**Background**

A furniture retailer wants a fixed-height gaming desk for people who play and work at a PC for hours in small bedrooms. They have two monitors, a headset and usually a drink. They carry the carton home and build the desk themselves. We plan 10,000 desks a year.

**Goals**

- A surface at least 1,080 mm wide and 600 mm deep, for two 24-inch monitors.
- Knee room at least 650 mm wide and 620 mm high. The floor between the sides stays clear to 400 mm up, for feet and a PC case.
- Chair armrests swing out past either side: the front 300 mm of each side is clear from 500 to 600 mm above the floor.
- A place off the surface for a 1 kg headset, and one for an 80 mm mug with a handle up to 25 mm thick. Each takes a 50 N downward tug at its middle without bending for good.
- Plugs up to 50 mm across pass through the surface near the rear.
- Factory cost, packed, at most €50.

**Constraints**

- Surface 750 mm high before levelling, in line with our storage units. Floors are up to 8 mm out of level.
- At most 1,350 mm wide and 900 mm deep, with everything that projects.
- Carries 80 kg spread over the surface; no lasting bend at 120 kg.
- 400 N pressed down anywhere on the edge neither tips the empty desk nor bends it for good. Nor does a 150 N sideways push at the top.
- Mass at most 17 kg, unpacked.
- Packs flat in one carton, 1,350 x 800 x 150 mm inside. Built with hex keys only and at most 20 bolts.
- Indoor use, with spilled drinks.

---

## What leaning does to the frame

I measure x from the middle of the top, positive toward the user. The top is 1,290 x 640 mm, so its edges lie at x = ±320. The feet stand at x = ±283 and 620 mm either side of the middle.

Leaning on a corner is the hard case, because one side takes nearly all of it. At a rear corner, one rear foot carries 400 x 603/566 x 1,265/1,240 = 435 N, plus a quarter of the desk's weight: about 485 N. Spread load is milder: 120 kg and the desk's own 20 kg give 343 N a foot.

## Sides that let an armrest past

| Choice | Option | Result |
|---|---|---|
| Side frame | Legs at four corners | Out: the front legs stand in the armrest's path |
| | Rear upright on a floor tube | Clear, but leaning forward puts 426 N x 439 mm = 187 N m into the floor tube, so the front sinks more |
| | **Z: leg slopes from rear top to front foot** | Clear; the same load runs down the leg to the front foot |
| Sideways stiffness | Low crossbar | Out: blocks the floor |
| | Bolted corners alone | 75 N x 717 mm = 54 N m on a 29 mm high joint pulls 3.7 kN on a thin tube wall |
| | **Two short diagonal braces** | Close a triangle beside the knees |
| Leg to rail | Bolted | Holes where the rail's moment peaks; more bolts for the buyer |
| | **Welded** | Full section; each side is still flat |
| Cross beams | Two | Stiffer front edge, but 1.4 kg more and more cost |
| | **One, near the middle** | Chosen for cost and mass |
| Board | Particleboard | Cheaper and about 1.4 kg lighter |
| | **MDF** | Even core for a routed, curved edge and screwed inserts |

The leg leans 35° from the vertical. At 500 mm up its front face is 335 mm behind the desk's front edge.

## Sizing the Z

**Rail.** Square tube, 30 x 30 x 1.5 mm. It overhangs the leg toward the user. With 400 N at a front corner and no help from the other rail, the stress at the leg is 400 N x 476 mm / 1,464 mm³ = 130 MPa. S235 yields at 235 MPa.

**Leg.** Box tube, 60 x 30 x 1.5 mm, with its depth in the plane of bending and its width equal to the rail's, so the side walls line up at the weld. Leaning forward gives 205 N m at the head. Leaning on a rear corner gives more at the lower joint: 257 N m / 3,940 mm³ = 65 MPa.

**Floor tube.** 38 x 25 x 1.6 mm, on edge. The rear foot bends it at the leg: 485 N x 509 mm / 1,876 mm³ = 132 MPa.

**Beam.** 30 x 30 x 1.2 mm. If it took all of 120 kg, the section at its top-bolt holes would see about 180 MPa.

## Stopping the sideways fold

Shared evenly, a 150 N push puts 75 N on each side at the floor. About the leg's head, the brace must supply 75 x 717/244 = 220 N horizontally, or about 340 N along its length at 40° from the vertical. The brace is a straight 16 mm tube with flattened ends. A separate kinked ear makes the angle at the leg, so the tube needs no bend. The ear sees 340 N x sin 40° x 13 mm / 25.5 mm³ = 111 MPa at its hole.

The braces meet the beam 411 mm either side of the middle. That leaves 958 mm between them at 620 mm up.

## Holding a flat top to a welded frame

Six M6 bolts pass up through rails and beam into inserts. The frame holes are 9 mm, so each bolt floats 1.5 mm every way and takes up welding error. The 17 mm heads cover the holes, and the 12 mm inserts are wider than them, so the tube backs each insert. The 18 mm board leaves 5 mm over the 13 mm blind holes.

## Headset and mug

Both hang under the rails' front ends. The hook is a 20 x 3 mm strip with a raised tip. The basket is a wire cage, 110 mm inside the rim and 58 mm deep, with a gap of about 29 mm for the handle, on an arm of doubled 6 mm wire. It reaches 144 mm past the top's front edge and 34 mm past its right edge, so a mug lifts straight out.

## Pieces, and what 10,000 a year asks of them

| Piece | Material | Process and what it asks |
|---|---|---|
| Top | White melamine-faced MDF, 18 mm | CNC router, underside up: every hole from one side |
| Rails, beam, legs, floor tubes | S235 stock tube | Sawn and drilled in jigs: straight cuts, no threads in walls |
| End plates | DC01, 3 mm | Pierced and blanked |
| Leg plates | S235, 3 mm | Pierced and blanked |
| Braces | S235 tube, 16 x 1.2 mm | Ends pressed flat, upper one pierced; a vent hole for coating |
| Brace ears, hook | S235, 3 mm | Blanked and bent: holes clear of bends |
| Basket wires | S235, 4 and 6 mm | CNC wire bending, then welding: wires touch at crossings |
| Basket plate, disc | DC01, 2 mm | Blanked |

The steel parts above are powder-coated white. The cost aim also decides the fittings. Feet, tube plugs, 60 mm grommets, 16 rivet nuts, 6 inserts, 18 bolts and the ABS edge band are all bought, so we pay for no moulds.

## From weld fixture to bedroom

1. Weld leg plate, floor tube and rail to each leg; weld the beam, braces and basket.
2. Set the rivet nuts, mask their threads, powder-coat, then press in the plugs.
3. Rout the top, glue and trim its band, drive the inserts.
4. The buyer joins the sides with the beam, bolts slack, then fits braces and feet.
5. The top goes on. Once its bolts have found their inserts, all are tightened.
6. Hook, basket and grommets follow, and the feet are turned until the desk stands level.

## Check against the brief

| Target | Verdict |
|---|---|
| Surface | Met: 1,290 x 640 mm, 615 mm deep at the recess |
| Knee room | Met: 958 mm wide at 620 mm up; 699 mm high under the beam's bolt heads |
| Clear floor | Met: lowest brace ear is 459 mm up |
| Armrests | Frame met: 335 mm clear at 500 mm up, more above; basket starts at 638 mm. **Missed** with a headset on the hook: it hangs from 673 mm down into this zone, so the hook must move |
| Headset, 50 N | Met: 50 N x 74 mm / 20.1 mm³ = 184 MPa at the hook's bolt hole, load at the seat's middle |
| Mug, 50 N | Mug fits. Arm met: 196 MPa, even with the load on the far rim. The rim's own bending is to be tested |
| Plugs | Met: 56 mm through the sleeve |
| Height | Met: 750 mm |
| Levelling | Met: 10.5 mm with the nut's thread full |
| Overall size | Met: 1,324 x 785 mm with the basket |
| 80 kg, 120 kg | Beam met by sums: about 180 MPa at 120 kg, under yield. As it sags it also pushes on the braces; if they took it all, their ears would see 589 N x tan 40° x 13 mm / 25.5 mm³ = 252 MPa, over yield. Work out their share before release, or make the ears thicker; they are to be tested too |
| 400 N at the edge | Corners met by sums: about 130 MPa in rail and floor tube. At the middle of the front and rear edges, the board's bending and the pull on the beam's inserts must still be calculated; if they fail, a beam near each of these edges is needed. Tipping: 400 N x 37 mm = 15 N m against 55 N m from the weight |
| 150 N sideways | Bending not shown: 111 MPa in the ear, but near tipping one side takes the whole push, which with the direct pull makes 233 MPa against 235. Thicker ears would cure this. Tipping passes by less than 7%, even if the feet are blocked: 150 N x 750 mm = 113 N m against 194 N x 620 mm = 120 N m from the empty desk's weight, which assumes the board's density and must be checked on a scale. On a smooth floor it slides first. Feet 535 mm either side of the middle, under a top 1,200 mm wide, would save about 1 kg but hold only 99 N m |
| Mass | **Missed**: 19.8 kg, of which the top is 10.8 kg; 700 mm deep, it would weigh 1 kg more. Particleboard would still miss, at about 18.4 kg. A lighter desk also tips sooner: at 17 kg the feet would have to stand 150 N x 750 mm / 167 N = 674 mm out, and their pads would pass the 1,350 mm limit, so I ask the retailer: may the desk weigh up to 20 kg? |
| Carton | Met: the pieces stack about 112 mm high |
| Assembly | Met: 18 bolts, 4 and 5 mm hex keys |
| Spills | Board edge banded; the band's joint is to be tested. **Open** at the grommets: their bores are bare MDF, which swells, and need a sealing coat that isn't in the model yet |
| Cost | Not costed, so €50 isn't shown: parts, labour and packing must be priced. Served by one beam, stock tube and bought fittings |

Weak spots that remain:

- With one beam, the middle of the front edge sinks by up to an estimated 15 mm under 400 N: 9 mm with the sides 1,070 mm apart under a top 700 mm deep, times (1,240/1,070)³ for the wider span and 700/640 for the narrower board. This is still to be tested.
- Hook and basket each hang on two bolts only 16 mm apart, which keeps their tabs short.
- A 50 N tug at the far end of the hook's seat gives 259 MPa by the same sum, so it may bend the hook for good.
- The grommets don't seal, so a spill there runs through. Live plugs below could get wet. This stays open until a drip guard is drawn under each grommet; the instructions must also tell the buyer to keep plugs and power strips out from under them and off the floor, with each cable dipping below its plug so that water drips off there.
- A foot has no outward stop and can be unscrewed completely.
- The floor tube's mitre ends in a sharp corner at the weld. It needs a repeated-load test.
- The floor tubes end 1 mm behind the top, so a skirting board keeps the top off the wall by its own thickness.

design.py (build123d, millimetres) builds the pieces and their assembly, and ends with product, the parts list, where each made piece names the folder of its shop programs. Its other words: bodies: what moves as one, the first standing still; joins: how the copies of a body hold; joints: a tree, each at 0 in the pose drawn; holds_by: the pair that keeps a setting, or hand, or load; loose: taken away before the rest moves; lifted: off the floor for this move; stops: copies that meet at the end of a range; order: each copy with the way it comes from, and how far; show: about six seconds of the product at work; comes_out: pulls right out; in_place: wound, tied or threaded where it sits; carries: the load of its use; yearly: how many are made in a year; spec: the ratings, loads, sizes and flows of such a product; turn: leaves its place by turning.

FILE: design.py
"""Z-leg gaming desk: a laminated top on a bolted steel tube frame. The user sits at +x; the left side is -y."""
from math import asin, atan, cos, degrees, pi, radians, sin, tan

from build123d import *


WIDTH, DEPTH, HEIGHT, TOP_T = 1290, 640, 750, 18
CLIP_X, CLIP_Y, CORNER_R = 40, 55, 15
RECESS_W, RECESS_D, RECESS_R = 650, 25, 100
BAND_T = 1
UNDERSIDE = HEIGHT - TOP_T
INSERT_D, INSERT_L, PILOT_D, PILOT_DEPTH = 12, 12, 9.5, 13  # M6 screw-in inserts

# Bought fittings: 60 mm desk grommets, ribbed tube plugs, M8 levelling feet
GROMMET_X, GROMMET_Y, GROMMET_D, LIP_T, CAP_T = -225, 475, 66, 1.4, 2.2
GROMMET_BORE, SLEEVE_D, SLEEVE_ID, SLEEVE_L = 60, 59.4, 56, 22
TONGUE_W, TONGUE_L, SLIT_W, BARB_H, BARB_PLAY = 8, 15, 3, 1.1, 0.3
SKIRT_L, CAP_PLAY, SLOT_W, SLOT_L = 7, 0.25, 16, 22
SLEEVE_GRIP, CAP_GRIP, GRIP_W, GRIP_LEAD = 0.15, 0.1, 1.2, 2  # ribs press so far into the board and the sleeve
PLUG_HEAD = 2.5
PLUG_L, PLUG_WALL, FIN_H, FIN_T, FIN_PITCH, FINS, FIN_LEAD = 11, 1.5, 3.5, 1, 3, 3, 40
TIGHT = 0.6  # the fins are so much wider than the tube's bore, and bend back in it
FOOT_D, FOOT_RIM, FOOT_CONE, NECK_D, FOOT_H = 30, 4, 11, 14, 18
SOLE_R, STUD_L, STUD_SUNK = 150, 25, 15  # the sole is crowned, so it also stands under the rising floor tube

# Fasteners, by thread size
CLEAR = {6: 6.6, 8: 9}  # ISO 273 medium holes
BUTTON = {6: (10.5, 3.3, 4), 8: (14, 4.4, 5)}  # ISO 7380: head, height, key
CONNECTOR, TOP_BOLT_L = (17, 2.5, 4), 40  # M6 furniture connector bolt: head, height, key; length
RIVET_NUT = {6: (9, 13, 11), 8: (11, 15, 13)}  # hole, flange, length as set
FLANGE_T, UPSET_L = 1.5, 3  # a rivet nut's flange, and its plain shank before the thread
M8_PITCH = 1.25

# Rails and cross beam
SIDE_Y = 620  # so far out that a 150 N sideways push at the top doesn't tip the empty desk
RAIL, RAIL_REAR, RAIL_FRONT, TUBE_R = 30, -300, 275, 3
RAIL_WALL, BEAM_WALL = 1.5, 1.2
RAIL_Z, RAIL_BOTTOM = UNDERSIDE - RAIL / 2, UNDERSIDE - RAIL
RAIL_BOLTS_X = (180, -270)
FLOAT_HOLE = 9  # each M6 top bolt floats 1.5 every way, which takes up the frame's tolerances
PLATE_T, PLATE_R, BEND_R = 3, 3, 3
END_PLATE_L, END_PLATE_W, END_PITCH, BEAM_BOLT_Y = 96, 29, 66, 180
BEAM_END = SIDE_Y - RAIL / 2 - FLANGE_T - PLATE_T

# Legs, leaning back from the vertical; each is welded to its rail and its floor tube, into one Z
LEG_W, LEG_D, LEAN = 30, 60, 35
LEG_WALL, LEG_PLATE_L, LEG_PLATE_W = 1.5, 72, 29  # the plate shuts the leg's tip
FOOT_X, SEAT_Z = 283, FOOT_H + FLANGE_T
TIP_Z = SEAT_Z + PLATE_T
LEG_L = (RAIL_BOTTOM - TIP_Z) / cos(radians(LEAN))

# Floor tubes, rising from the heel to the leg's rear face; the rear foot is square to its tube
FLOOR_W, FLOOR_H, RISE, HEEL_TO_FOOT = 25, 38, 4, 32
FLOOR_WALL = 1.6
FLOOR_MITRE = LEAN - RISE
REAR_FOOT = Location((-FOOT_X, 0, SOLE_R * (1 - cos(radians(RISE)))), (0, -RISE, 0))
HEEL = REAR_FOOT * Pos(-HEEL_TO_FOOT, 0, SEAT_Z + FLOOR_H / 2)
HEEL_X, _, HEEL_Z = HEEL.position
HEEL_TO_LEG = (FOOT_X - HEEL_X) * cos(radians(LEAN)) - (HEEL_Z - TIP_Z) * sin(radians(LEAN)) - LEG_D / 2
FLOOR_L = HEEL_TO_LEG / cos(radians(FLOOR_MITRE))

# Braces: straight tubes with pressed ends, from an ear bolted BRACE_AT up the leg to the beam's rear face
BRACE_D, BRACE_LEAN, BRACE_AT = 16, 40, 550
EAR_W, EAR_TIP_R, EAR_HOLE, EAR_KNEE = 26, 8, 14, 17
LAP_FROM, LAP_L = 3, 15  # the ear is a stamping spot-welded behind the pressed end, not kinked and trimmed from it
BRACE_WALL, EYE_L, EYE_HOLE, EYE_Z = 1.2, 32, 12, UNDERSIDE - 19  # the upper pressed end and its bolt
VENT_D, VENT_AT = 3, 60  # vents the tube for coating; on its upper, outer side, so far from the upper end
FLAT_T, FLAT_W, TAPER_L = 2 * BRACE_WALL, pi * (BRACE_D - BRACE_WALL) / 2 + BRACE_WALL, 1.2 * BRACE_D
BRACE_X, BRACE_Z = FOOT_X - BRACE_AT * sin(radians(LEAN)), TIP_Z + BRACE_AT * cos(radians(LEAN))
ON_EAR = Location((EAR_KNEE, 0, PLATE_T / 2), (0, 90 - BRACE_LEAN, 0)) * Pos(-(PLATE_T + FLAT_T) / 2, 0, LAP_FROM)
EYE_AT = (EYE_Z - BRACE_Z - ON_EAR.position.X) / cos(radians(BRACE_LEAN))
BRACE_L = EYE_AT + EYE_HOLE
EAR_Y = SIDE_Y - LEG_W / 2 - FLANGE_T
EYE_Y = EAR_Y - ON_EAR.position.Z - EYE_AT * sin(radians(BRACE_LEAN))
BEAM_X = BRACE_X + FLAT_T / 2 + FLANGE_T + RAIL / 2
END_BOLTS_X = (BEAM_X + END_PITCH / 2, BEAM_X - END_PITCH / 2)

# Headphone hook
TAB_X, TAB_Z = 230, RAIL_BOTTOM - FLANGE_T
TAB_BOLTS_X = (256, 240)
HOOK_W, HOOK_TIP_R, HOOK_HOLE, HOOK_HOLE_AT = 20, 9, 4, 7
HOOK_RUNS = ((54, 0), (32, -60), (60, 0), (18, 45))  # length and slope of tab, drop, seat and tip

# Cup basket; the gap for a mug's handle is turned toward the user
CUP_X, CUP_R, CUP_DEPTH, CUP_WIRE, RIB_R = 405, 57, 58, 4, 6
GAP, GAP_AT, RIB_ANGLES = 34, -30, range(90, 271, 60)  # degrees: the gap's width and place, and the ribs from its middle
RIM_FROM = GAP / 2 + degrees(atan(RIB_R / CUP_R))
BASE_RING_R = CUP_R - RIB_R
ARM_WIRE, ARM_PLATE_L = 6, 68
STRIP_T, DISC_D, RIB_END = 2, 40, 10
ARM_W, ARM_PLATE_W, FORK_TO = 20, 28, 53  # FORK_TO: degrees round the rim from its rear
FORK_FROM = degrees(asin(ARM_W / (CUP_R + ARM_W / 2)))
ARM_L = CUP_X - TAB_X - ARM_W / tan(radians(FORK_FROM))
ARM_Z = TAB_Z - STRIP_T - ARM_WIRE / 2
CUP_Z = ARM_Z + (ARM_WIRE + CUP_WIRE) / 2 - CUP_DEPTH
RIB_H = CUP_DEPTH - CUP_WIRE / 2

# Flat plates: width, the ends' x, thickness, hole, the holes' x
LEG_PLATE = (LEG_PLATE_W, (-LEG_PLATE_L / 2, LEG_PLATE_L / 2), PLATE_T, RIVET_NUT[8][0], (0,))
END_PLATE = (END_PLATE_W, (-END_PLATE_L / 2, END_PLATE_L / 2), PLATE_T, CLEAR[8], (-END_PITCH / 2, END_PITCH / 2))
ARM_PLATE = (ARM_PLATE_W, (TAB_X, TAB_X + ARM_PLATE_L), STRIP_T, CLEAR[6], TAB_BOLTS_X)
# Bent straps: width, the start's x, runs, the corner radii of start and end, hole, the holes' x
HOOK = (HOOK_W, TAB_X, HOOK_RUNS, (PLATE_R, HOOK_TIP_R), CLEAR[6], TAB_BOLTS_X)
EAR = (EAR_W, -EAR_HOLE, ((EAR_HOLE + EAR_KNEE, 0), (LAP_FROM + LAP_L, BRACE_LEAN)), (EAR_TIP_R, PLATE_R), CLEAR[8], (0,))

LEFT, RIGHT = SIDES = (-1, 1)
TOP_BOLTS = [(x, s * SIDE_Y) for s in SIDES for x in RAIL_BOLTS_X] + [(BEAM_X, s * BEAM_BOLT_Y) for s in SIDES]
GROMMETS = [(GROMMET_X, s * GROMMET_Y) for s in SIDES]
FEET = [Pos(0, s * SIDE_Y) * place for place in (Pos(FOOT_X, 0), REAR_FOOT) for s in SIDES]
UP, DOWN = (Align.CENTER, Align.CENTER, Align.MIN), (Align.CENTER, Align.CENTER, Align.MAX)


def top_outline(inset=0):
    x, y = DEPTH / 2, WIDTH / 2
    right = [(x, RECESS_W / 2), (x, y - CLIP_Y), (x - CLIP_X, y), (-x, y)]
    with BuildSketch() as outline:
        with BuildLine():
            Polyline(right + [(u, -v) for u, v in reversed(right)])
            ThreePointArc((x, -RECESS_W / 2), (x - RECESS_D, 0), right[0])
        make_face()
        fillet([v for v in outline.vertices() if abs(v.Y) > RECESS_W / 2 + 1], CORNER_R)
        fillet([v for v in outline.vertices() if abs(v.Y) < RECESS_W / 2 + 1], RECESS_R)
        if inset:
            offset(amount=-inset)
    return outline.sketch


def make_top():
    with BuildPart() as top:
        extrude(top_outline(BAND_T), TOP_T, dir=(0, 0, 1))
        with Locations(GROMMETS):
            Cylinder(GROMMET_BORE / 2, TOP_T, align=UP, mode=Mode.SUBTRACT)
        with Locations(TOP_BOLTS):
            Cylinder(PILOT_D / 2, PILOT_DEPTH, align=UP, mode=Mode.SUBTRACT)
    return top.part


def make_edge_band():
    with BuildPart() as band:
        extrude(top_outline(), TOP_T, dir=(0, 0, 1))
        extrude(top_outline(BAND_T), TOP_T, dir=(0, 0, 1), mode=Mode.SUBTRACT)
    return band.part


def box_section(w, h, wall):
    with BuildSketch() as section:
        RectangleRounded(w, h, TUBE_R)
        RectangleRounded(w - 2 * wall, h - 2 * wall, TUBE_R - wall, mode=Mode.SUBTRACT)
    return section.sketch


# The tubes' holes: mouth, direction, diameter, depth
def rail_holes(side):
    up, half = (0, 0, 1), RAIL / 2
    return ([((x, 0, -half), up, FLOAT_HOLE, RAIL) for x in RAIL_BOLTS_X]
            + [((x, 0, -half), up, RIVET_NUT[6][0], RAIL_WALL) for x in TAB_BOLTS_X]
            + [((x, -side * half, 0), (0, side, 0), RIVET_NUT[8][0], RAIL_WALL) for x in END_BOLTS_X])


def beam_holes():
    return ([((0, s * BEAM_BOLT_Y, -RAIL / 2), (0, 0, 1), FLOAT_HOLE, RAIL) for s in SIDES]
            + [((-RAIL / 2, s * EYE_Y, EYE_Z - RAIL_Z), (1, 0, 0), RIVET_NUT[8][0], BEAM_WALL) for s in SIDES])


def leg_holes(side):
    return [((0, -side * LEG_W / 2, BRACE_AT), (0, side, 0), RIVET_NUT[8][0], LEG_WALL)]


def floor_tube_holes():
    return [((HEEL_TO_FOOT, 0, -FLOOR_H / 2), (0, 0, 1), RIVET_NUT[8][0], FLOOR_WALL)]


def drill(holes):
    for mouth, direction, d, depth in holes:
        add(Solid.make_cylinder(d / 2, depth, Plane(mouth, z_dir=direction)), mode=Mode.SUBTRACT)


def make_rail(side):
    with BuildPart() as rail:
        with BuildSketch(Plane.YZ.offset(RAIL_REAR)):
            add(box_section(RAIL, RAIL, RAIL_WALL))
        extrude(amount=RAIL_FRONT - RAIL_REAR)
        drill(rail_holes(side))
    return rail.part


def make_beam():  # one beam, under the middle of the top
    with BuildPart() as beam:
        with BuildSketch(Plane.ZX):
            add(box_section(RAIL, RAIL, BEAM_WALL))
        extrude(amount=BEAM_END, both=True)
        drill(beam_holes())
    return beam.part


def make_leg(side):
    plumb = (sin(radians(LEAN)), 0, cos(radians(LEAN)))
    with BuildPart() as leg:
        with BuildSketch(Plane.XY.offset(-LEG_D)):
            add(box_section(LEG_D, LEG_W, LEG_WALL))
        extrude(amount=LEG_L + 2 * LEG_D)
        split(bisect_by=Plane((0, 0, 0), z_dir=plumb))
        split(bisect_by=Plane((0, 0, LEG_L), z_dir=plumb), keep=Keep.BOTTOM)
        drill(leg_holes(side))
    return leg.part


def make_floor_tube():
    leg_face = Plane((FLOOR_L, 0, 0), z_dir=(cos(radians(FLOOR_MITRE)), 0, sin(radians(FLOOR_MITRE))))
    with BuildPart() as tube:
        with BuildSketch(Plane.YZ):
            add(box_section(FLOOR_W, FLOOR_H, FLOOR_WALL))
        extrude(amount=FLOOR_L + FLOOR_H)
        split(bisect_by=leg_face, keep=Keep.BOTTOM)
        drill(floor_tube_holes())
    return tube.part


def make_plate(width, ends, thickness, hole, holes_x):
    with BuildPart() as plate:
        with BuildSketch():
            with Locations((sum(ends) / 2, 0)):
                RectangleRounded(ends[1] - ends[0], width, PLATE_R)
            with Locations([(x, 0) for x in holes_x]):
                Circle(hole / 2, mode=Mode.SUBTRACT)
        extrude(amount=thickness)
    return plate.part


def pressed_end(length):
    """A tube's end at z = 0, pressed flat along x, and its taper back to the round."""
    with BuildPart() as end:
        for wall, mode in ((0, Mode.ADD), (BRACE_WALL - 0.02, Mode.SUBTRACT)):
            for z, wide, thick in ((length, FLAT_W, FLAT_T), (length + TAPER_L, BRACE_D + 0.1, BRACE_D)):
                with BuildSketch(Plane.XY.offset(z)):
                    SlotOverall(wide - 2 * wall, thick - 2 * wall, rotation=90)
            loft(ruled=True, mode=mode)
        Box(FLAT_T, FLAT_W, length, align=UP)
    return end.part


def make_brace():
    """Along z; the upper flat is square to the lower one."""
    r, lower, upper = BRACE_D / 2, pressed_end(LAP_L), pressed_end(EYE_L)
    with BuildPart() as brace:
        with BuildSketch(Plane.XY.offset(LAP_L + TAPER_L)):
            Circle(r)
            Circle(r - BRACE_WALL, mode=Mode.SUBTRACT)
        extrude(amount=BRACE_L - LAP_L - EYE_L - 2 * TAPER_L)
        add(lower)
        with Locations(Location((0, 0, BRACE_L), (180, 0, 90))):
            add(upper)
        drill([((0, -r, EYE_AT), (0, 1, 0), CLEAR[8], BRACE_D), ((r, 0, BRACE_L - VENT_AT), (-1, 0, 0), VENT_D, r)])
    return brace.part


def strap_corners(start, runs):
    corners = [Vector(start, 0, PLATE_T / 2)]
    for length, slope in runs:
        corners.append(corners[-1] + Vector(cos(radians(slope)), 0, sin(radians(slope))) * length)
    return corners


def make_strap(width, start, runs, radii, hole, holes_x):
    with BuildPart() as strap:
        with BuildLine():
            path = FilletPolyline(strap_corners(start, runs), radius=BEND_R + PLATE_T / 2)
        with BuildSketch(Plane(path @ 0, x_dir=(0, 1, 0), z_dir=(1, 0, 0))):
            Rectangle(width, PLATE_T)
        sweep()
        for end, radius in zip((0, -1), radii):
            fillet(strap.faces().sort_by(Axis.X)[end].edges().sort_by(SortBy.LENGTH)[:2], radius)
        drill([((x, 0, 0), (0, 0, 1), hole, PLATE_T) for x in holes_x])
    return strap.part


def make_hook():
    strap, (*_, bend, tip) = make_strap(*HOOK), strap_corners(TAB_X, HOOK_RUNS)
    way = (tip - bend).normalized()
    with BuildPart() as hook:
        add(strap)
        with Locations(Plane(tip - way * HOOK_HOLE_AT, z_dir=way.cross(Vector(0, 1, 0)))):
            Cylinder(HOOK_HOLE / 2, 2 * PLATE_T, mode=Mode.SUBTRACT)
    return hook.part


def make_basket_rim():
    """One wire: round the top, then down and in to the disc at each side of the gap, which faces +x."""
    drop = Vector(0, 0, RIB_R)
    with BuildPart() as rim:
        with BuildLine():
            hoop = CenterArc((0, 0, CUP_DEPTH), CUP_R, RIM_FROM, 360 - 2 * RIM_FROM)
            for end, way in ((hoop @ 0, -(hoop % 0)), (hoop @ 1, hoop % 1)):
                top = end + way * RIB_R - drop
                heel = Vector(top.X, top.Y)
                inward = -heel.normalized()
                TangentArc(end, top, tangent=way)
                Line(top, heel + drop)
                TangentArc(heel + drop, heel + inward * RIB_R, tangent=-drop)
                spoke = Line(heel + inward * RIB_R, -inward * RIB_END)
        with BuildSketch(Plane(spoke @ 1, z_dir=inward)):
            Circle(CUP_WIRE / 2)
        sweep()
    return rim.part


def make_basket_ring():
    with BuildPart() as ring:
        Torus(BASE_RING_R, CUP_WIRE / 2)
    return ring.part


def make_basket_rib():
    with BuildPart() as rib:
        with BuildLine(Plane.XZ):
            FilletPolyline((RIB_END, 0), (CUP_R, 0), (CUP_R, RIB_H), radius=RIB_R)
        with BuildSketch(Plane.YZ.offset(RIB_END)):
            Circle(CUP_WIRE / 2)
        sweep()
    return rib.part


def make_basket_arm():
    """A hairpin whose ends fork out and run under the rim."""
    r = ARM_W / 2
    with BuildPart() as arm:
        with BuildLine():
            CenterArc((0, 0), r, 90, 180)
            for s in SIDES:
                Line((0, s * r), (ARM_L, s * r))
                CenterArc((ARM_L, s * ARM_W), r, -90 * s, s * (90 - FORK_FROM))
                prong = CenterArc((CUP_X - TAB_X, 0), CUP_R, s * (180 - FORK_FROM), s * (FORK_FROM - FORK_TO))
        with BuildSketch(Plane(prong @ 1, z_dir=prong % 1)):
            Circle(ARM_WIRE / 2)
        sweep()
    return arm.part


def make_basket_disc():
    with BuildPart() as disc:
        Cylinder(DISC_D / 2, STRIP_T, align=UP)
    return disc.part


def make_plug(w, h, wall):
    """The head lies above z = 0; below it, bevelled fins on a hollow shank grip the tube's bore."""
    fin_w, fin_h = w - 2 * wall + TIGHT, h - 2 * wall + TIGHT
    with BuildPart() as plug:
        with BuildSketch():
            RectangleRounded(w, h, TUBE_R)
        extrude(amount=PLUG_HEAD)
        fillet(plug.edges().group_by(Axis.Z)[-1], PLUG_HEAD / 2)
        with BuildSketch():
            RectangleRounded(fin_w - 2 * FIN_H, fin_h - 2 * FIN_H, TUBE_R)
        extrude(amount=-PLUG_L)
        with BuildSketch(*[Plane.XY.offset(-FIN_PITCH * (k + 1)) for k in range(FINS)]):
            RectangleRounded(fin_w, fin_h, TUBE_R)
        extrude(amount=-FIN_T, taper=FIN_LEAD)
        with BuildSketch(Plane.XY.offset(-PLUG_L)):
            RectangleRounded(fin_w - 2 * (FIN_H + PLUG_WALL), fin_h - 2 * (FIN_H + PLUG_WALL), TUBE_R - PLUG_WALL)
        extrude(amount=PLUG_L, mode=Mode.SUBTRACT)
    return plug.part


def grip_rib(r, crest, length):
    """A rib down the outside of a round wall, with a lead-in at its lower end."""
    with BuildPart() as rib:
        with BuildSketch(Plane.XZ):
            Polygon((r - GRIP_W / 2, 0), (r - GRIP_W / 2, -length), (r, -length), (crest, GRIP_LEAD - length), (crest, 0), align=None)
        extrude(amount=GRIP_W / 2, both=True)
    return rib.part


def make_grommet_sleeve():
    """The lip lies on z = 0; four ribs grip the board's bore, and two barbed tongues snap under it."""
    r, bore, ledge = SLEEVE_D / 2, SLEEVE_ID / 2, TOP_T + BARB_PLAY
    rib = grip_rib(r, GROMMET_BORE / 2 + SLEEVE_GRIP, TOP_T - GRIP_LEAD)
    with BuildPart() as sleeve:
        with BuildSketch(Plane.XZ):
            Polygon((r - BARB_H, -ledge), (r + BARB_H, -ledge), (r, -SLEEVE_L), (r - BARB_H, -SLEEVE_L), align=None)
        revolve(axis=Axis.Z)
        Box(TONGUE_W, GROMMET_D, SLEEVE_L, align=DOWN, mode=Mode.INTERSECT)
        with BuildSketch(Plane.XZ):
            Polygon((bore, LIP_T), (GROMMET_D / 2, LIP_T), (GROMMET_D / 2, 0), (r, 0), (r, -SLEEVE_L), (bore, -SLEEVE_L), align=None)
        revolve(axis=Axis.Z)
        with Locations([(s * (TONGUE_W + SLIT_W) / 2, 0, -SLEEVE_L) for s in SIDES]):
            Box(SLIT_W, GROMMET_D, TONGUE_L, align=UP, mode=Mode.SUBTRACT)
        with PolarLocations(0, 4, start_angle=45):
            add(rib)
    return sleeve.part


def make_grommet_cap():
    """Three ribs on its skirt press into the sleeve."""
    skirt = SLEEVE_ID / 2 - CAP_PLAY
    rib = grip_rib(skirt, SLEEVE_ID / 2 + CAP_GRIP, SKIRT_L)
    with BuildPart() as cap:
        Cylinder(GROMMET_D / 2, CAP_T, align=UP)
        fillet(cap.edges().filter_by(GeomType.CIRCLE).sort_by(Axis.Z)[-1], CAP_T / 2)
        with BuildSketch():
            Circle(skirt)
            Circle(skirt - LIP_T, mode=Mode.SUBTRACT)
        extrude(amount=-SKIRT_L)
        with PolarLocations(0, 3):
            add(rib)
        with BuildSketch(Plane((-GROMMET_D / 2, 0, -SKIRT_L))):  # cable slot
            SlotOverall(2 * SLOT_L, SLOT_W)
        extrude(amount=SKIRT_L + CAP_T, mode=Mode.SUBTRACT)
    return cap.part


def make_foot_stud():
    with BuildPart() as stud:
        with Locations((0, 0, FOOT_H - STUD_SUNK)):
            Cylinder(8 / 2, STUD_SUNK + STUD_L, align=UP)  # without its head in the pad
    return stud.part


def make_foot():
    rim, neck, stud = FOOT_D / 2, NECK_D / 2, make_foot_stud()
    with BuildPart() as foot:
        with BuildSketch(Plane.XZ):
            with BuildLine():
                sole = CenterArc((0, SOLE_R), SOLE_R, -90, degrees(asin(rim / SOLE_R)))
                Polyline(sole @ 1, (rim, FOOT_RIM), (neck, FOOT_CONE), (neck, FOOT_H), (0, FOOT_H), (0, 0))
            make_face()
        revolve(axis=Axis.Z)
        add(stud, mode=Mode.SUBTRACT)
    return foot.part

def make_bolt(d, length, head, height, key):
    with BuildPart() as bolt:
        with BuildSketch(Plane.XZ):
            with BuildLine():
                side = Polyline((0.6 * key, height), (0, height), (0, -length), (d / 2, -length), (d / 2, 0),
                                (head / 2, 0), (head / 2, 0.15 * height))
                TangentArc(side @ 0, side @ 1, tangent=(1, -0.1))
            make_face()
        revolve(axis=Axis.Z)
        with BuildSketch(Plane.XY.offset(height)):
            RegularPolygon(key / 2, 6, major_radius=False)
        extrude(amount=-key / 2, mode=Mode.SUBTRACT)
    return bolt.part

def make_rivet_nut(d):
    """The flange lies on z = 0, the body is in the tube."""
    hole, flange, length = RIVET_NUT[d]
    with BuildPart() as nut:
        Cylinder(flange / 2, FLANGE_T, align=UP)
        Cylinder(hole / 2, length, align=DOWN)  # without the bulge behind the wall
        with Locations((0, 0, FLANGE_T)):
            CounterBoreHole(d / 2, CLEAR[d] / 2, FLANGE_T + UPSET_L)
    return nut.part


def make_insert():
    with BuildPart() as insert:
        Cylinder(INSERT_D / 2, INSERT_L, align=UP)
        Hole(6 / 2)
    return insert.part


if __name__ == "__main__":
    leg_plate, end_plate, floor_tube = make_plate(*LEG_PLATE), make_plate(*END_PLATE), make_floor_tube()
    brace, ear, rib = make_brace(), make_strap(*EAR), make_basket_rib()
    rail_plug, floor_plug = make_plug(RAIL, RAIL, RAIL_WALL), make_plug(FLOOR_H, FLOOR_W, FLOOR_WALL)
    foot, stud, sleeve, cap = make_foot(), make_foot_stud(), make_grommet_sleeve(), make_grommet_cap()
    frame_bolt, tab_bolt, top_bolt = make_bolt(8, 20, *BUTTON[8]), make_bolt(6, 16, *BUTTON[6]), make_bolt(6, TOP_BOLT_L, *CONNECTOR)
    nut_8, nut_6, insert = make_rivet_nut(8), make_rivet_nut(6), make_insert()

    heels = [Pos(0, s * SIDE_Y) * HEEL for s in SIDES]
    ears = [Location((BRACE_X, s * EAR_Y, BRACE_Z), (90 * s, 0, 90 * s)) for s in SIDES]
    cup = Location((CUP_X, SIDE_Y, CUP_Z), (0, 0, GAP_AT))
    # Seats of the rivet nuts, z pointing out of the tube
    end_seats = [Location((x, s * (SIDE_Y - RAIL / 2), RAIL_Z), (90 * s, 0, 0)) for s in SIDES for x in END_BOLTS_X]
    ear_seats = [place * Pos(0, 0, -FLANGE_T) for place in ears]
    eye_seats = [Location((BEAM_X - RAIL / 2, s * EYE_Y, EYE_Z), (0, -90, 0)) for s in SIDES]
    foot_seats = [place * Location((0, 0, SEAT_Z), (180, 0, 0)) for place in FEET]
    tab_seats = [Location((x, s * SIDE_Y, RAIL_BOTTOM), (180, 0, 0)) for s in SIDES for x in TAB_BOLTS_X]

    assembly = Compound(children=[
        Pos(0, 0, UNDERSIDE) * make_top(),  # Top-1
        Pos(0, 0, UNDERSIDE) * make_edge_band(),  # Edge band-1
        Pos(0, -SIDE_Y, RAIL_Z) * make_rail(LEFT),  # Left rail-1
        Pos(0, SIDE_Y, RAIL_Z) * make_rail(RIGHT),  # Right rail-1
        Pos(BEAM_X, 0, RAIL_Z) * make_beam(),  # Beam-1
        *[Location((BEAM_X, s * BEAM_END, RAIL_Z), (-90 * s, 0, 0)) * end_plate for s in SIDES],  # End plate
        Location((FOOT_X, -SIDE_Y, TIP_Z), (0, -LEAN, 0)) * make_leg(LEFT),  # Left leg-1
        Location((FOOT_X, SIDE_Y, TIP_Z), (0, -LEAN, 0)) * make_leg(RIGHT),  # Right leg-1
        *[Pos(FOOT_X, s * SIDE_Y, SEAT_Z) * leg_plate for s in SIDES],  # Leg plate
        *[heel * floor_tube for heel in heels],  # Floor tube
        *[place * ON_EAR * brace for place in ears],  # Brace
        *[place * ear for place in ears],  # Brace ear
        *[heel * Rot(0, -90, 0) * floor_plug for heel in heels],  # Floor plug
        *[Location((RAIL_FRONT, s * SIDE_Y, RAIL_Z), (0, 90, 0)) * rail_plug for s in SIDES],  # Rail plug
        *[Location((RAIL_REAR, s * SIDE_Y, RAIL_Z), (0, -90, 0)) * rail_plug for s in SIDES],  # Rail plug
        *[place * foot for place in FEET],  # Foot
        *[place * stud for place in FEET],  # Foot stud
        *[Pos(x, y, HEIGHT) * sleeve for x, y in GROMMETS],  # Grommet sleeve
        *[Pos(x, y, HEIGHT + LIP_T) * cap for x, y in GROMMETS],  # Grommet cap
        Pos(0, -SIDE_Y, TAB_Z - PLATE_T) * make_hook(),  # Hook-1
        Pos(0, SIDE_Y, TAB_Z - STRIP_T) * make_plate(*ARM_PLATE),  # Basket plate-1
        Pos(TAB_X, SIDE_Y, ARM_Z) * make_basket_arm(),  # Basket arm-1
        cup * make_basket_rim(),  # Basket rim-1
        *[cup * Rot(0, 0, angle) * rib for angle in RIB_ANGLES],  # Basket rib
        cup * Location((0, 0, CUP_WIRE), (0, 0, RIB_ANGLES[0])) * make_basket_ring(),  # Basket ring-1
        cup * Pos(0, 0, -CUP_WIRE / 2 - STRIP_T) * make_basket_disc(),  # Basket disc-1
        *[seat * nut_8 for seat in end_seats + ear_seats + eye_seats + foot_seats],  # Rivet nut M8
        *[seat * nut_6 for seat in tab_seats],  # Rivet nut M6
        *[Pos(x, y, UNDERSIDE) * insert for x, y in TOP_BOLTS],  # Insert
        *[seat * Pos(0, 0, FLANGE_T + PLATE_T) * frame_bolt for seat in end_seats + ear_seats],  # Frame bolt
        *[seat * Pos(0, 0, FLANGE_T + FLAT_T) * frame_bolt for seat in eye_seats],  # Frame bolt
        *[Location((x, y, RAIL_BOTTOM), (180, 0, 0)) * top_bolt for x, y in TOP_BOLTS],  # Top bolt
        *[seat * Pos(0, 0, FLANGE_T + PLATE_T) * tab_bolt for seat in tab_seats[:2]],  # Tab bolt
        *[seat * Pos(0, 0, FLANGE_T + STRIP_T) * tab_bolt for seat in tab_seats[2:]],  # Tab bolt
    ])


def copies(name, *numbers):
    return [f"{name}-{n}" for n in numbers]


def put(names, way, travel=40):
    return {"put": names, "from": way, "travel": travel}


ABOVE, BELOW, FRONT, REAR = [0, 0, 1], [0, 0, -1], [1, 0, 0], [-1, 0, 0]
HANDS = ((1, "Left", [0, 1, 0]), (2, "Right", [0, -1, 0]))  # number, name, the way inward
ALL_RIBS = copies("Basket rib", *range(1, len(RIB_ANGLES) + 1))
FOOT_AXES = [Plane(place).z_dir for place in FEET]


def side_joins(n, hand):
    leg, rail, tube, plate, pair = f"{hand} leg-1", f"{hand} rail-1", f"Floor tube-{n}", f"Leg plate-{n}", (2 * n - 1, 2 * n)
    return [
        *[[piece, leg, "weld"] for piece in (rail, tube, plate)],  # MIG, all round
        [f"End plate-{n}", "Beam-1", "weld"],  # MIG, on the two upright sides
        [f"Brace ear-{n}", f"Brace-{n}", "weld"],  # two spot welds
        *[[nut, rail, "crimp"] for nut in copies("Rivet nut M8", *pair) + copies("Rivet nut M6", *pair)],
        *[[f"Rivet nut M8-{n + k}", piece, "crimp"] for k, piece in ((4, leg), (6, "Beam-1"), (8, plate), (10, tube))],
        *[[plug, rail, "press"] for plug in copies("Rail plug", n, n + 2)],
        [f"Floor plug-{n}", tube, "press"],
        [f"Grommet sleeve-{n}", "Top-1", "snap"],
    ]


def side_groups(n, hand, inward):
    """A side is welded, takes its rivet nuts, is powder-coated with their threads masked, and then takes its plugs."""
    pair, heel = (2 * n - 1, 2 * n), Plane(HEEL)
    return [
        {"group": f"{hand} side", "steps": [
            {"put": [f"{hand} leg-1"]},
            put([f"Leg plate-{n}"], BELOW), put([f"Floor tube-{n}"], REAR), put([f"{hand} rail-1"], ABOVE),
            put(copies("Rivet nut M8", *pair, n + 4), inward),
            put(copies("Rivet nut M6", *pair) + [f"Rivet nut M8-{n + 8}"], BELOW), put([f"Rivet nut M8-{n + 10}"], list(-heel.z_dir)),
            put([f"Rail plug-{n}"], FRONT), put([f"Rail plug-{n + 2}"], REAR), put([f"Floor plug-{n}"], list(-heel.x_dir))]},
        {"group": f"{hand} brace", "steps": [{"put": [f"Brace ear-{n}"]}, put([f"Brace-{n}"], inward)]},
    ]


def made(material, finish, *names):
    return {name: {"folder": name.lower().replace(" ", "_"), "material": material, "finish": finish} for name in names}


def bought(name, material, finish, grams, *threads, **flags):
    """Each thread: male or not, diameter, pitch, and the z of its two ends."""
    listed = [{"male": male, "d": d, "pitch": pitch, "from": [0, 0, z0], "to": [0, 0, z1]} for male, d, pitch, z0, z1 in threads]
    return {"bought": name, "material": material, "finish": finish, "grams": grams, "threads": listed, **flags}


HEADED, GLIDE, GROMMET = "cold-heading steel C10C", "levelling foot 30 mm, stud M8 x 25", "desk grommet for a 60 mm bore"
FOOT_OFF = (STUD_L + M8_PITCH) / M8_PITCH * 360  # degrees until a foot leaves its nut
CAP_LIFT = 40

product = {
    "name": "Z-leg gaming desk",
    "yearly": 10000,
    "pieces": {
        **made("MDF", "white plastic", "Top"),  # the white is the board's melamine face
        **made("mild steel S235", "white paint", "Left rail", "Right rail", "Beam", "Left leg", "Right leg", "Floor tube",
               "Leg plate", "Brace", "Brace ear", "Hook", "Basket arm", "Basket rim", "Basket rib", "Basket ring"),
        **made("steel DC01", "white paint", "End plate", "Basket plate", "Basket disc"),
        # Of the plugs only the fins bend
        "Rail plug": bought("ribbed tube plug 30 x 30", "PP", "black plastic", 4, flexible=True),
        "Floor plug": bought("ribbed tube plug 38 x 25", "PP", "black plastic", 4, flexible=True),
        "Foot": bought(GLIDE, "PP", "black plastic", 5),
        "Foot stud": bought(GLIDE, HEADED, "blackened steel", 15, (True, 8, M8_PITCH, FOOT_H, FOOT_H + STUD_L)),
        "Grommet sleeve": bought(GROMMET, "ABS", "white plastic", 8),
        "Grommet cap": bought(GROMMET, "ABS", "white plastic", 9),
        # Glued on 2 proud of each face and trimmed flush; drawn without its butt joint at the rear
        "Edge band": bought("ABS edge band 22 x 1, from the roll", "ABS", "white plastic", 72, flexible=True),
        "Frame bolt": {"bought": "ISO7380 M8x20", "finish": "blackened steel"},
        "Tab bolt": {"bought": "ISO7380 M6x16", "finish": "blackened steel"},
        "Top bolt": bought("furniture bolt M6 x 40, wide head with hex socket", HEADED, "blackened steel", 11, (True, 6, 1, 0, -TOP_BOLT_L)),
        "Rivet nut M8": bought("knurled flat-head rivet nut M8", HEADED, "white paint", 6, (False, 8, M8_PITCH, -UPSET_L, -RIVET_NUT[8][2])),
        "Rivet nut M6": bought("knurled flat-head rivet nut M6", HEADED, "white paint", 4, (False, 6, 1, -UPSET_L, -RIVET_NUT[6][2])),
        "Insert": bought("screw-in wood insert M6 x 12", "zinc", "zinc steel", 5,
                         (False, 6, 1, 0, INSERT_L), (True, INSERT_D, -2.5, 0, INSERT_L)),  # no key socket
    },
    "bodies": {
        "desk": ["Top-1"],
        **{f"foot {n}": [f"Foot-{n}", f"Foot stud-{n}"] for n in (1, 2, 3, 4)},
        **{f"cap {n}": [f"Grommet cap-{n}"] for n in (1, 2)},
    },
    "joins": [
        ["Edge band-1", "Top-1", "glue"],
        *[join for n, hand, _ in HANDS for join in side_joins(n, hand)],
        ["Basket arm-1", "Basket plate-1", "weld"], ["Basket arm-1", "Basket rim-1", "weld"],  # MIG, along the wire
        *[[wire, f"Basket {piece}-1", "weld"] for wire in ALL_RIBS for piece in ("rim", "ring", "disc")],  # resistance welds
        ["Basket rim-1", "Basket ring-1", "weld"], ["Basket rim-1", "Basket disc-1", "weld"],  # likewise, on both its legs
    ],
    "joints": [
        *[{"name": f"level {n}", "type": "screw", "on": "desk", "moves": f"foot {n}", "at": list(place.position), "axis": list(axis),
           "pitch": M8_PITCH, "range": [-FOOT_OFF, 0], "comes_out": True, "lifted": True}  # the desk is lifted to turn a foot
          for n, (place, axis) in enumerate(zip(FEET, FOOT_AXES), 1)],
        *[{"name": f"grommet {n}", "type": "turn-slide", "on": "desk", "moves": f"cap {n}", "at": [x, y, HEIGHT], "axis": ABOVE,
           "range": {"slide": [0, CAP_LIFT], "turn": [-180, 180]}, "loose": True,
           "holds_by": [f"Grommet cap-{n}", f"Grommet sleeve-{n}"]} for n, (x, y) in enumerate(GROMMETS, 1)],
    ],
    "stops": [{"joint": f"level {n}", "at": 0, "between": [f"Foot-{n}", f"Rivet nut M8-{n + 8}"]} for n in (1, 2, 3, 4)],
    "order": [
        *[group for hand in HANDS for group in side_groups(*hand)],
        {"group": "beam", "steps": [
            {"put": ["Beam-1"]}, put(["End plate-1"], [0, LEFT, 0]), put(["End plate-2"], [0, RIGHT, 0]),
            put(copies("Rivet nut M8", 7, 8), REAR)]},
        {"group": "basket", "steps": [
            {"put": ["Basket disc-1"]}, put(ALL_RIBS, ABOVE), put(["Basket rim-1"], ABOVE, 70), put(["Basket ring-1"], ABOVE, 70),
            put(["Basket arm-1"], REAR), put(["Basket plate-1"], ABOVE)]},
        {"group": "top", "steps": [
            {"put": ["Top-1"]}, {"put": ["Edge band-1"], "in_place": "wound"}, put(copies("Insert", *range(1, 7)), BELOW)]},
        {"put": ["@Left side"]},
        put(["@beam"], [0, RIGHT, 0]), put(copies("Frame bolt", 1, 2), [0, RIGHT, 0]),
        put(["@Right side"], [0, RIGHT, 0]), put(copies("Frame bolt", 3, 4), [0, LEFT, 0]),
        put(["@Left brace"], REAR, 100), put(["@Right brace"], REAR, 100), put(copies("Frame bolt", 7, 8), REAR),
        *[put([f"Frame bolt-{n + 4}"], inward) for n, _, inward in HANDS],
        *[put([f"Foot-{n}", f"Foot stud-{n}"], list(-axis)) for n, axis in enumerate(FOOT_AXES, 1)],
        # The frame bolts are drawn tight once the top bolts have found their inserts
        put(["@top"], ABOVE), put(copies("Top bolt", 5, 6), BELOW, 50),
        {"put": copies("Top bolt", 1, 2), "path": [[0, 0, -50], [0, LEFT * 100, 0]]},
        {"put": copies("Top bolt", 3, 4), "path": [[0, 0, -50], [0, RIGHT * 100, 0]]},
        put(["Hook-1"], BELOW), put(copies("Tab bolt", 1, 2), BELOW),
        put(["@basket"], BELOW), put(copies("Tab bolt", 3, 4), BELOW),
        *[put([f"Grommet sleeve-{n}", f"Grommet cap-{n}"], ABOVE) for n in (1, 2)],
    ],
    "show": [
        {"move": {"grommet 1.slide": CAP_LIFT, "grommet 2.slide": CAP_LIFT}, "seconds": 1},
        {"move": {"grommet 1.turn": 180, "grommet 2.turn": 180}, "seconds": 1},
        {"move": {"grommet 1.slide": 0, "grommet 2.slide": 0}, "seconds": 1},
        {"move": {f"level {n}": -4 * 360 for n in (1, 2, 3, 4)}, "seconds": 1.5},
        {"move": {f"level {n}": 0 for n in (1, 2, 3, 4)}, "seconds": 1.5},
    ],
    "carries": [{"on": ["Top-1"], "newtons": 785}, {"on": ["Hook-1"], "newtons": 10}, {"on": ALL_RIBS, "newtons": 10}],
    "spec": {
        "size": [None, WIDTH / 2 + SIDE_Y + CUP_R + CUP_WIRE / 2, HEIGHT],  # the basket reaches past the top's right edge
        "grams": 17000,
        "loads": [
            {"on": "Top-1", "newtons": 400, "way": BELOW, "at": [RAIL_FRONT, SIDE_Y, HEIGHT]},  # leaning on a front corner
            {"on": "Hook-1", "newtons": 50, "way": BELOW, "at": [TAB_X + 100, -SIDE_Y, TAB_Z - 28]},  # a tug at its seat
            {"on": "Basket disc-1", "newtons": 50, "way": BELOW, "at": [CUP_X, SIDE_Y, CUP_Z]},  # a cup put down hard
        ],
    },
}
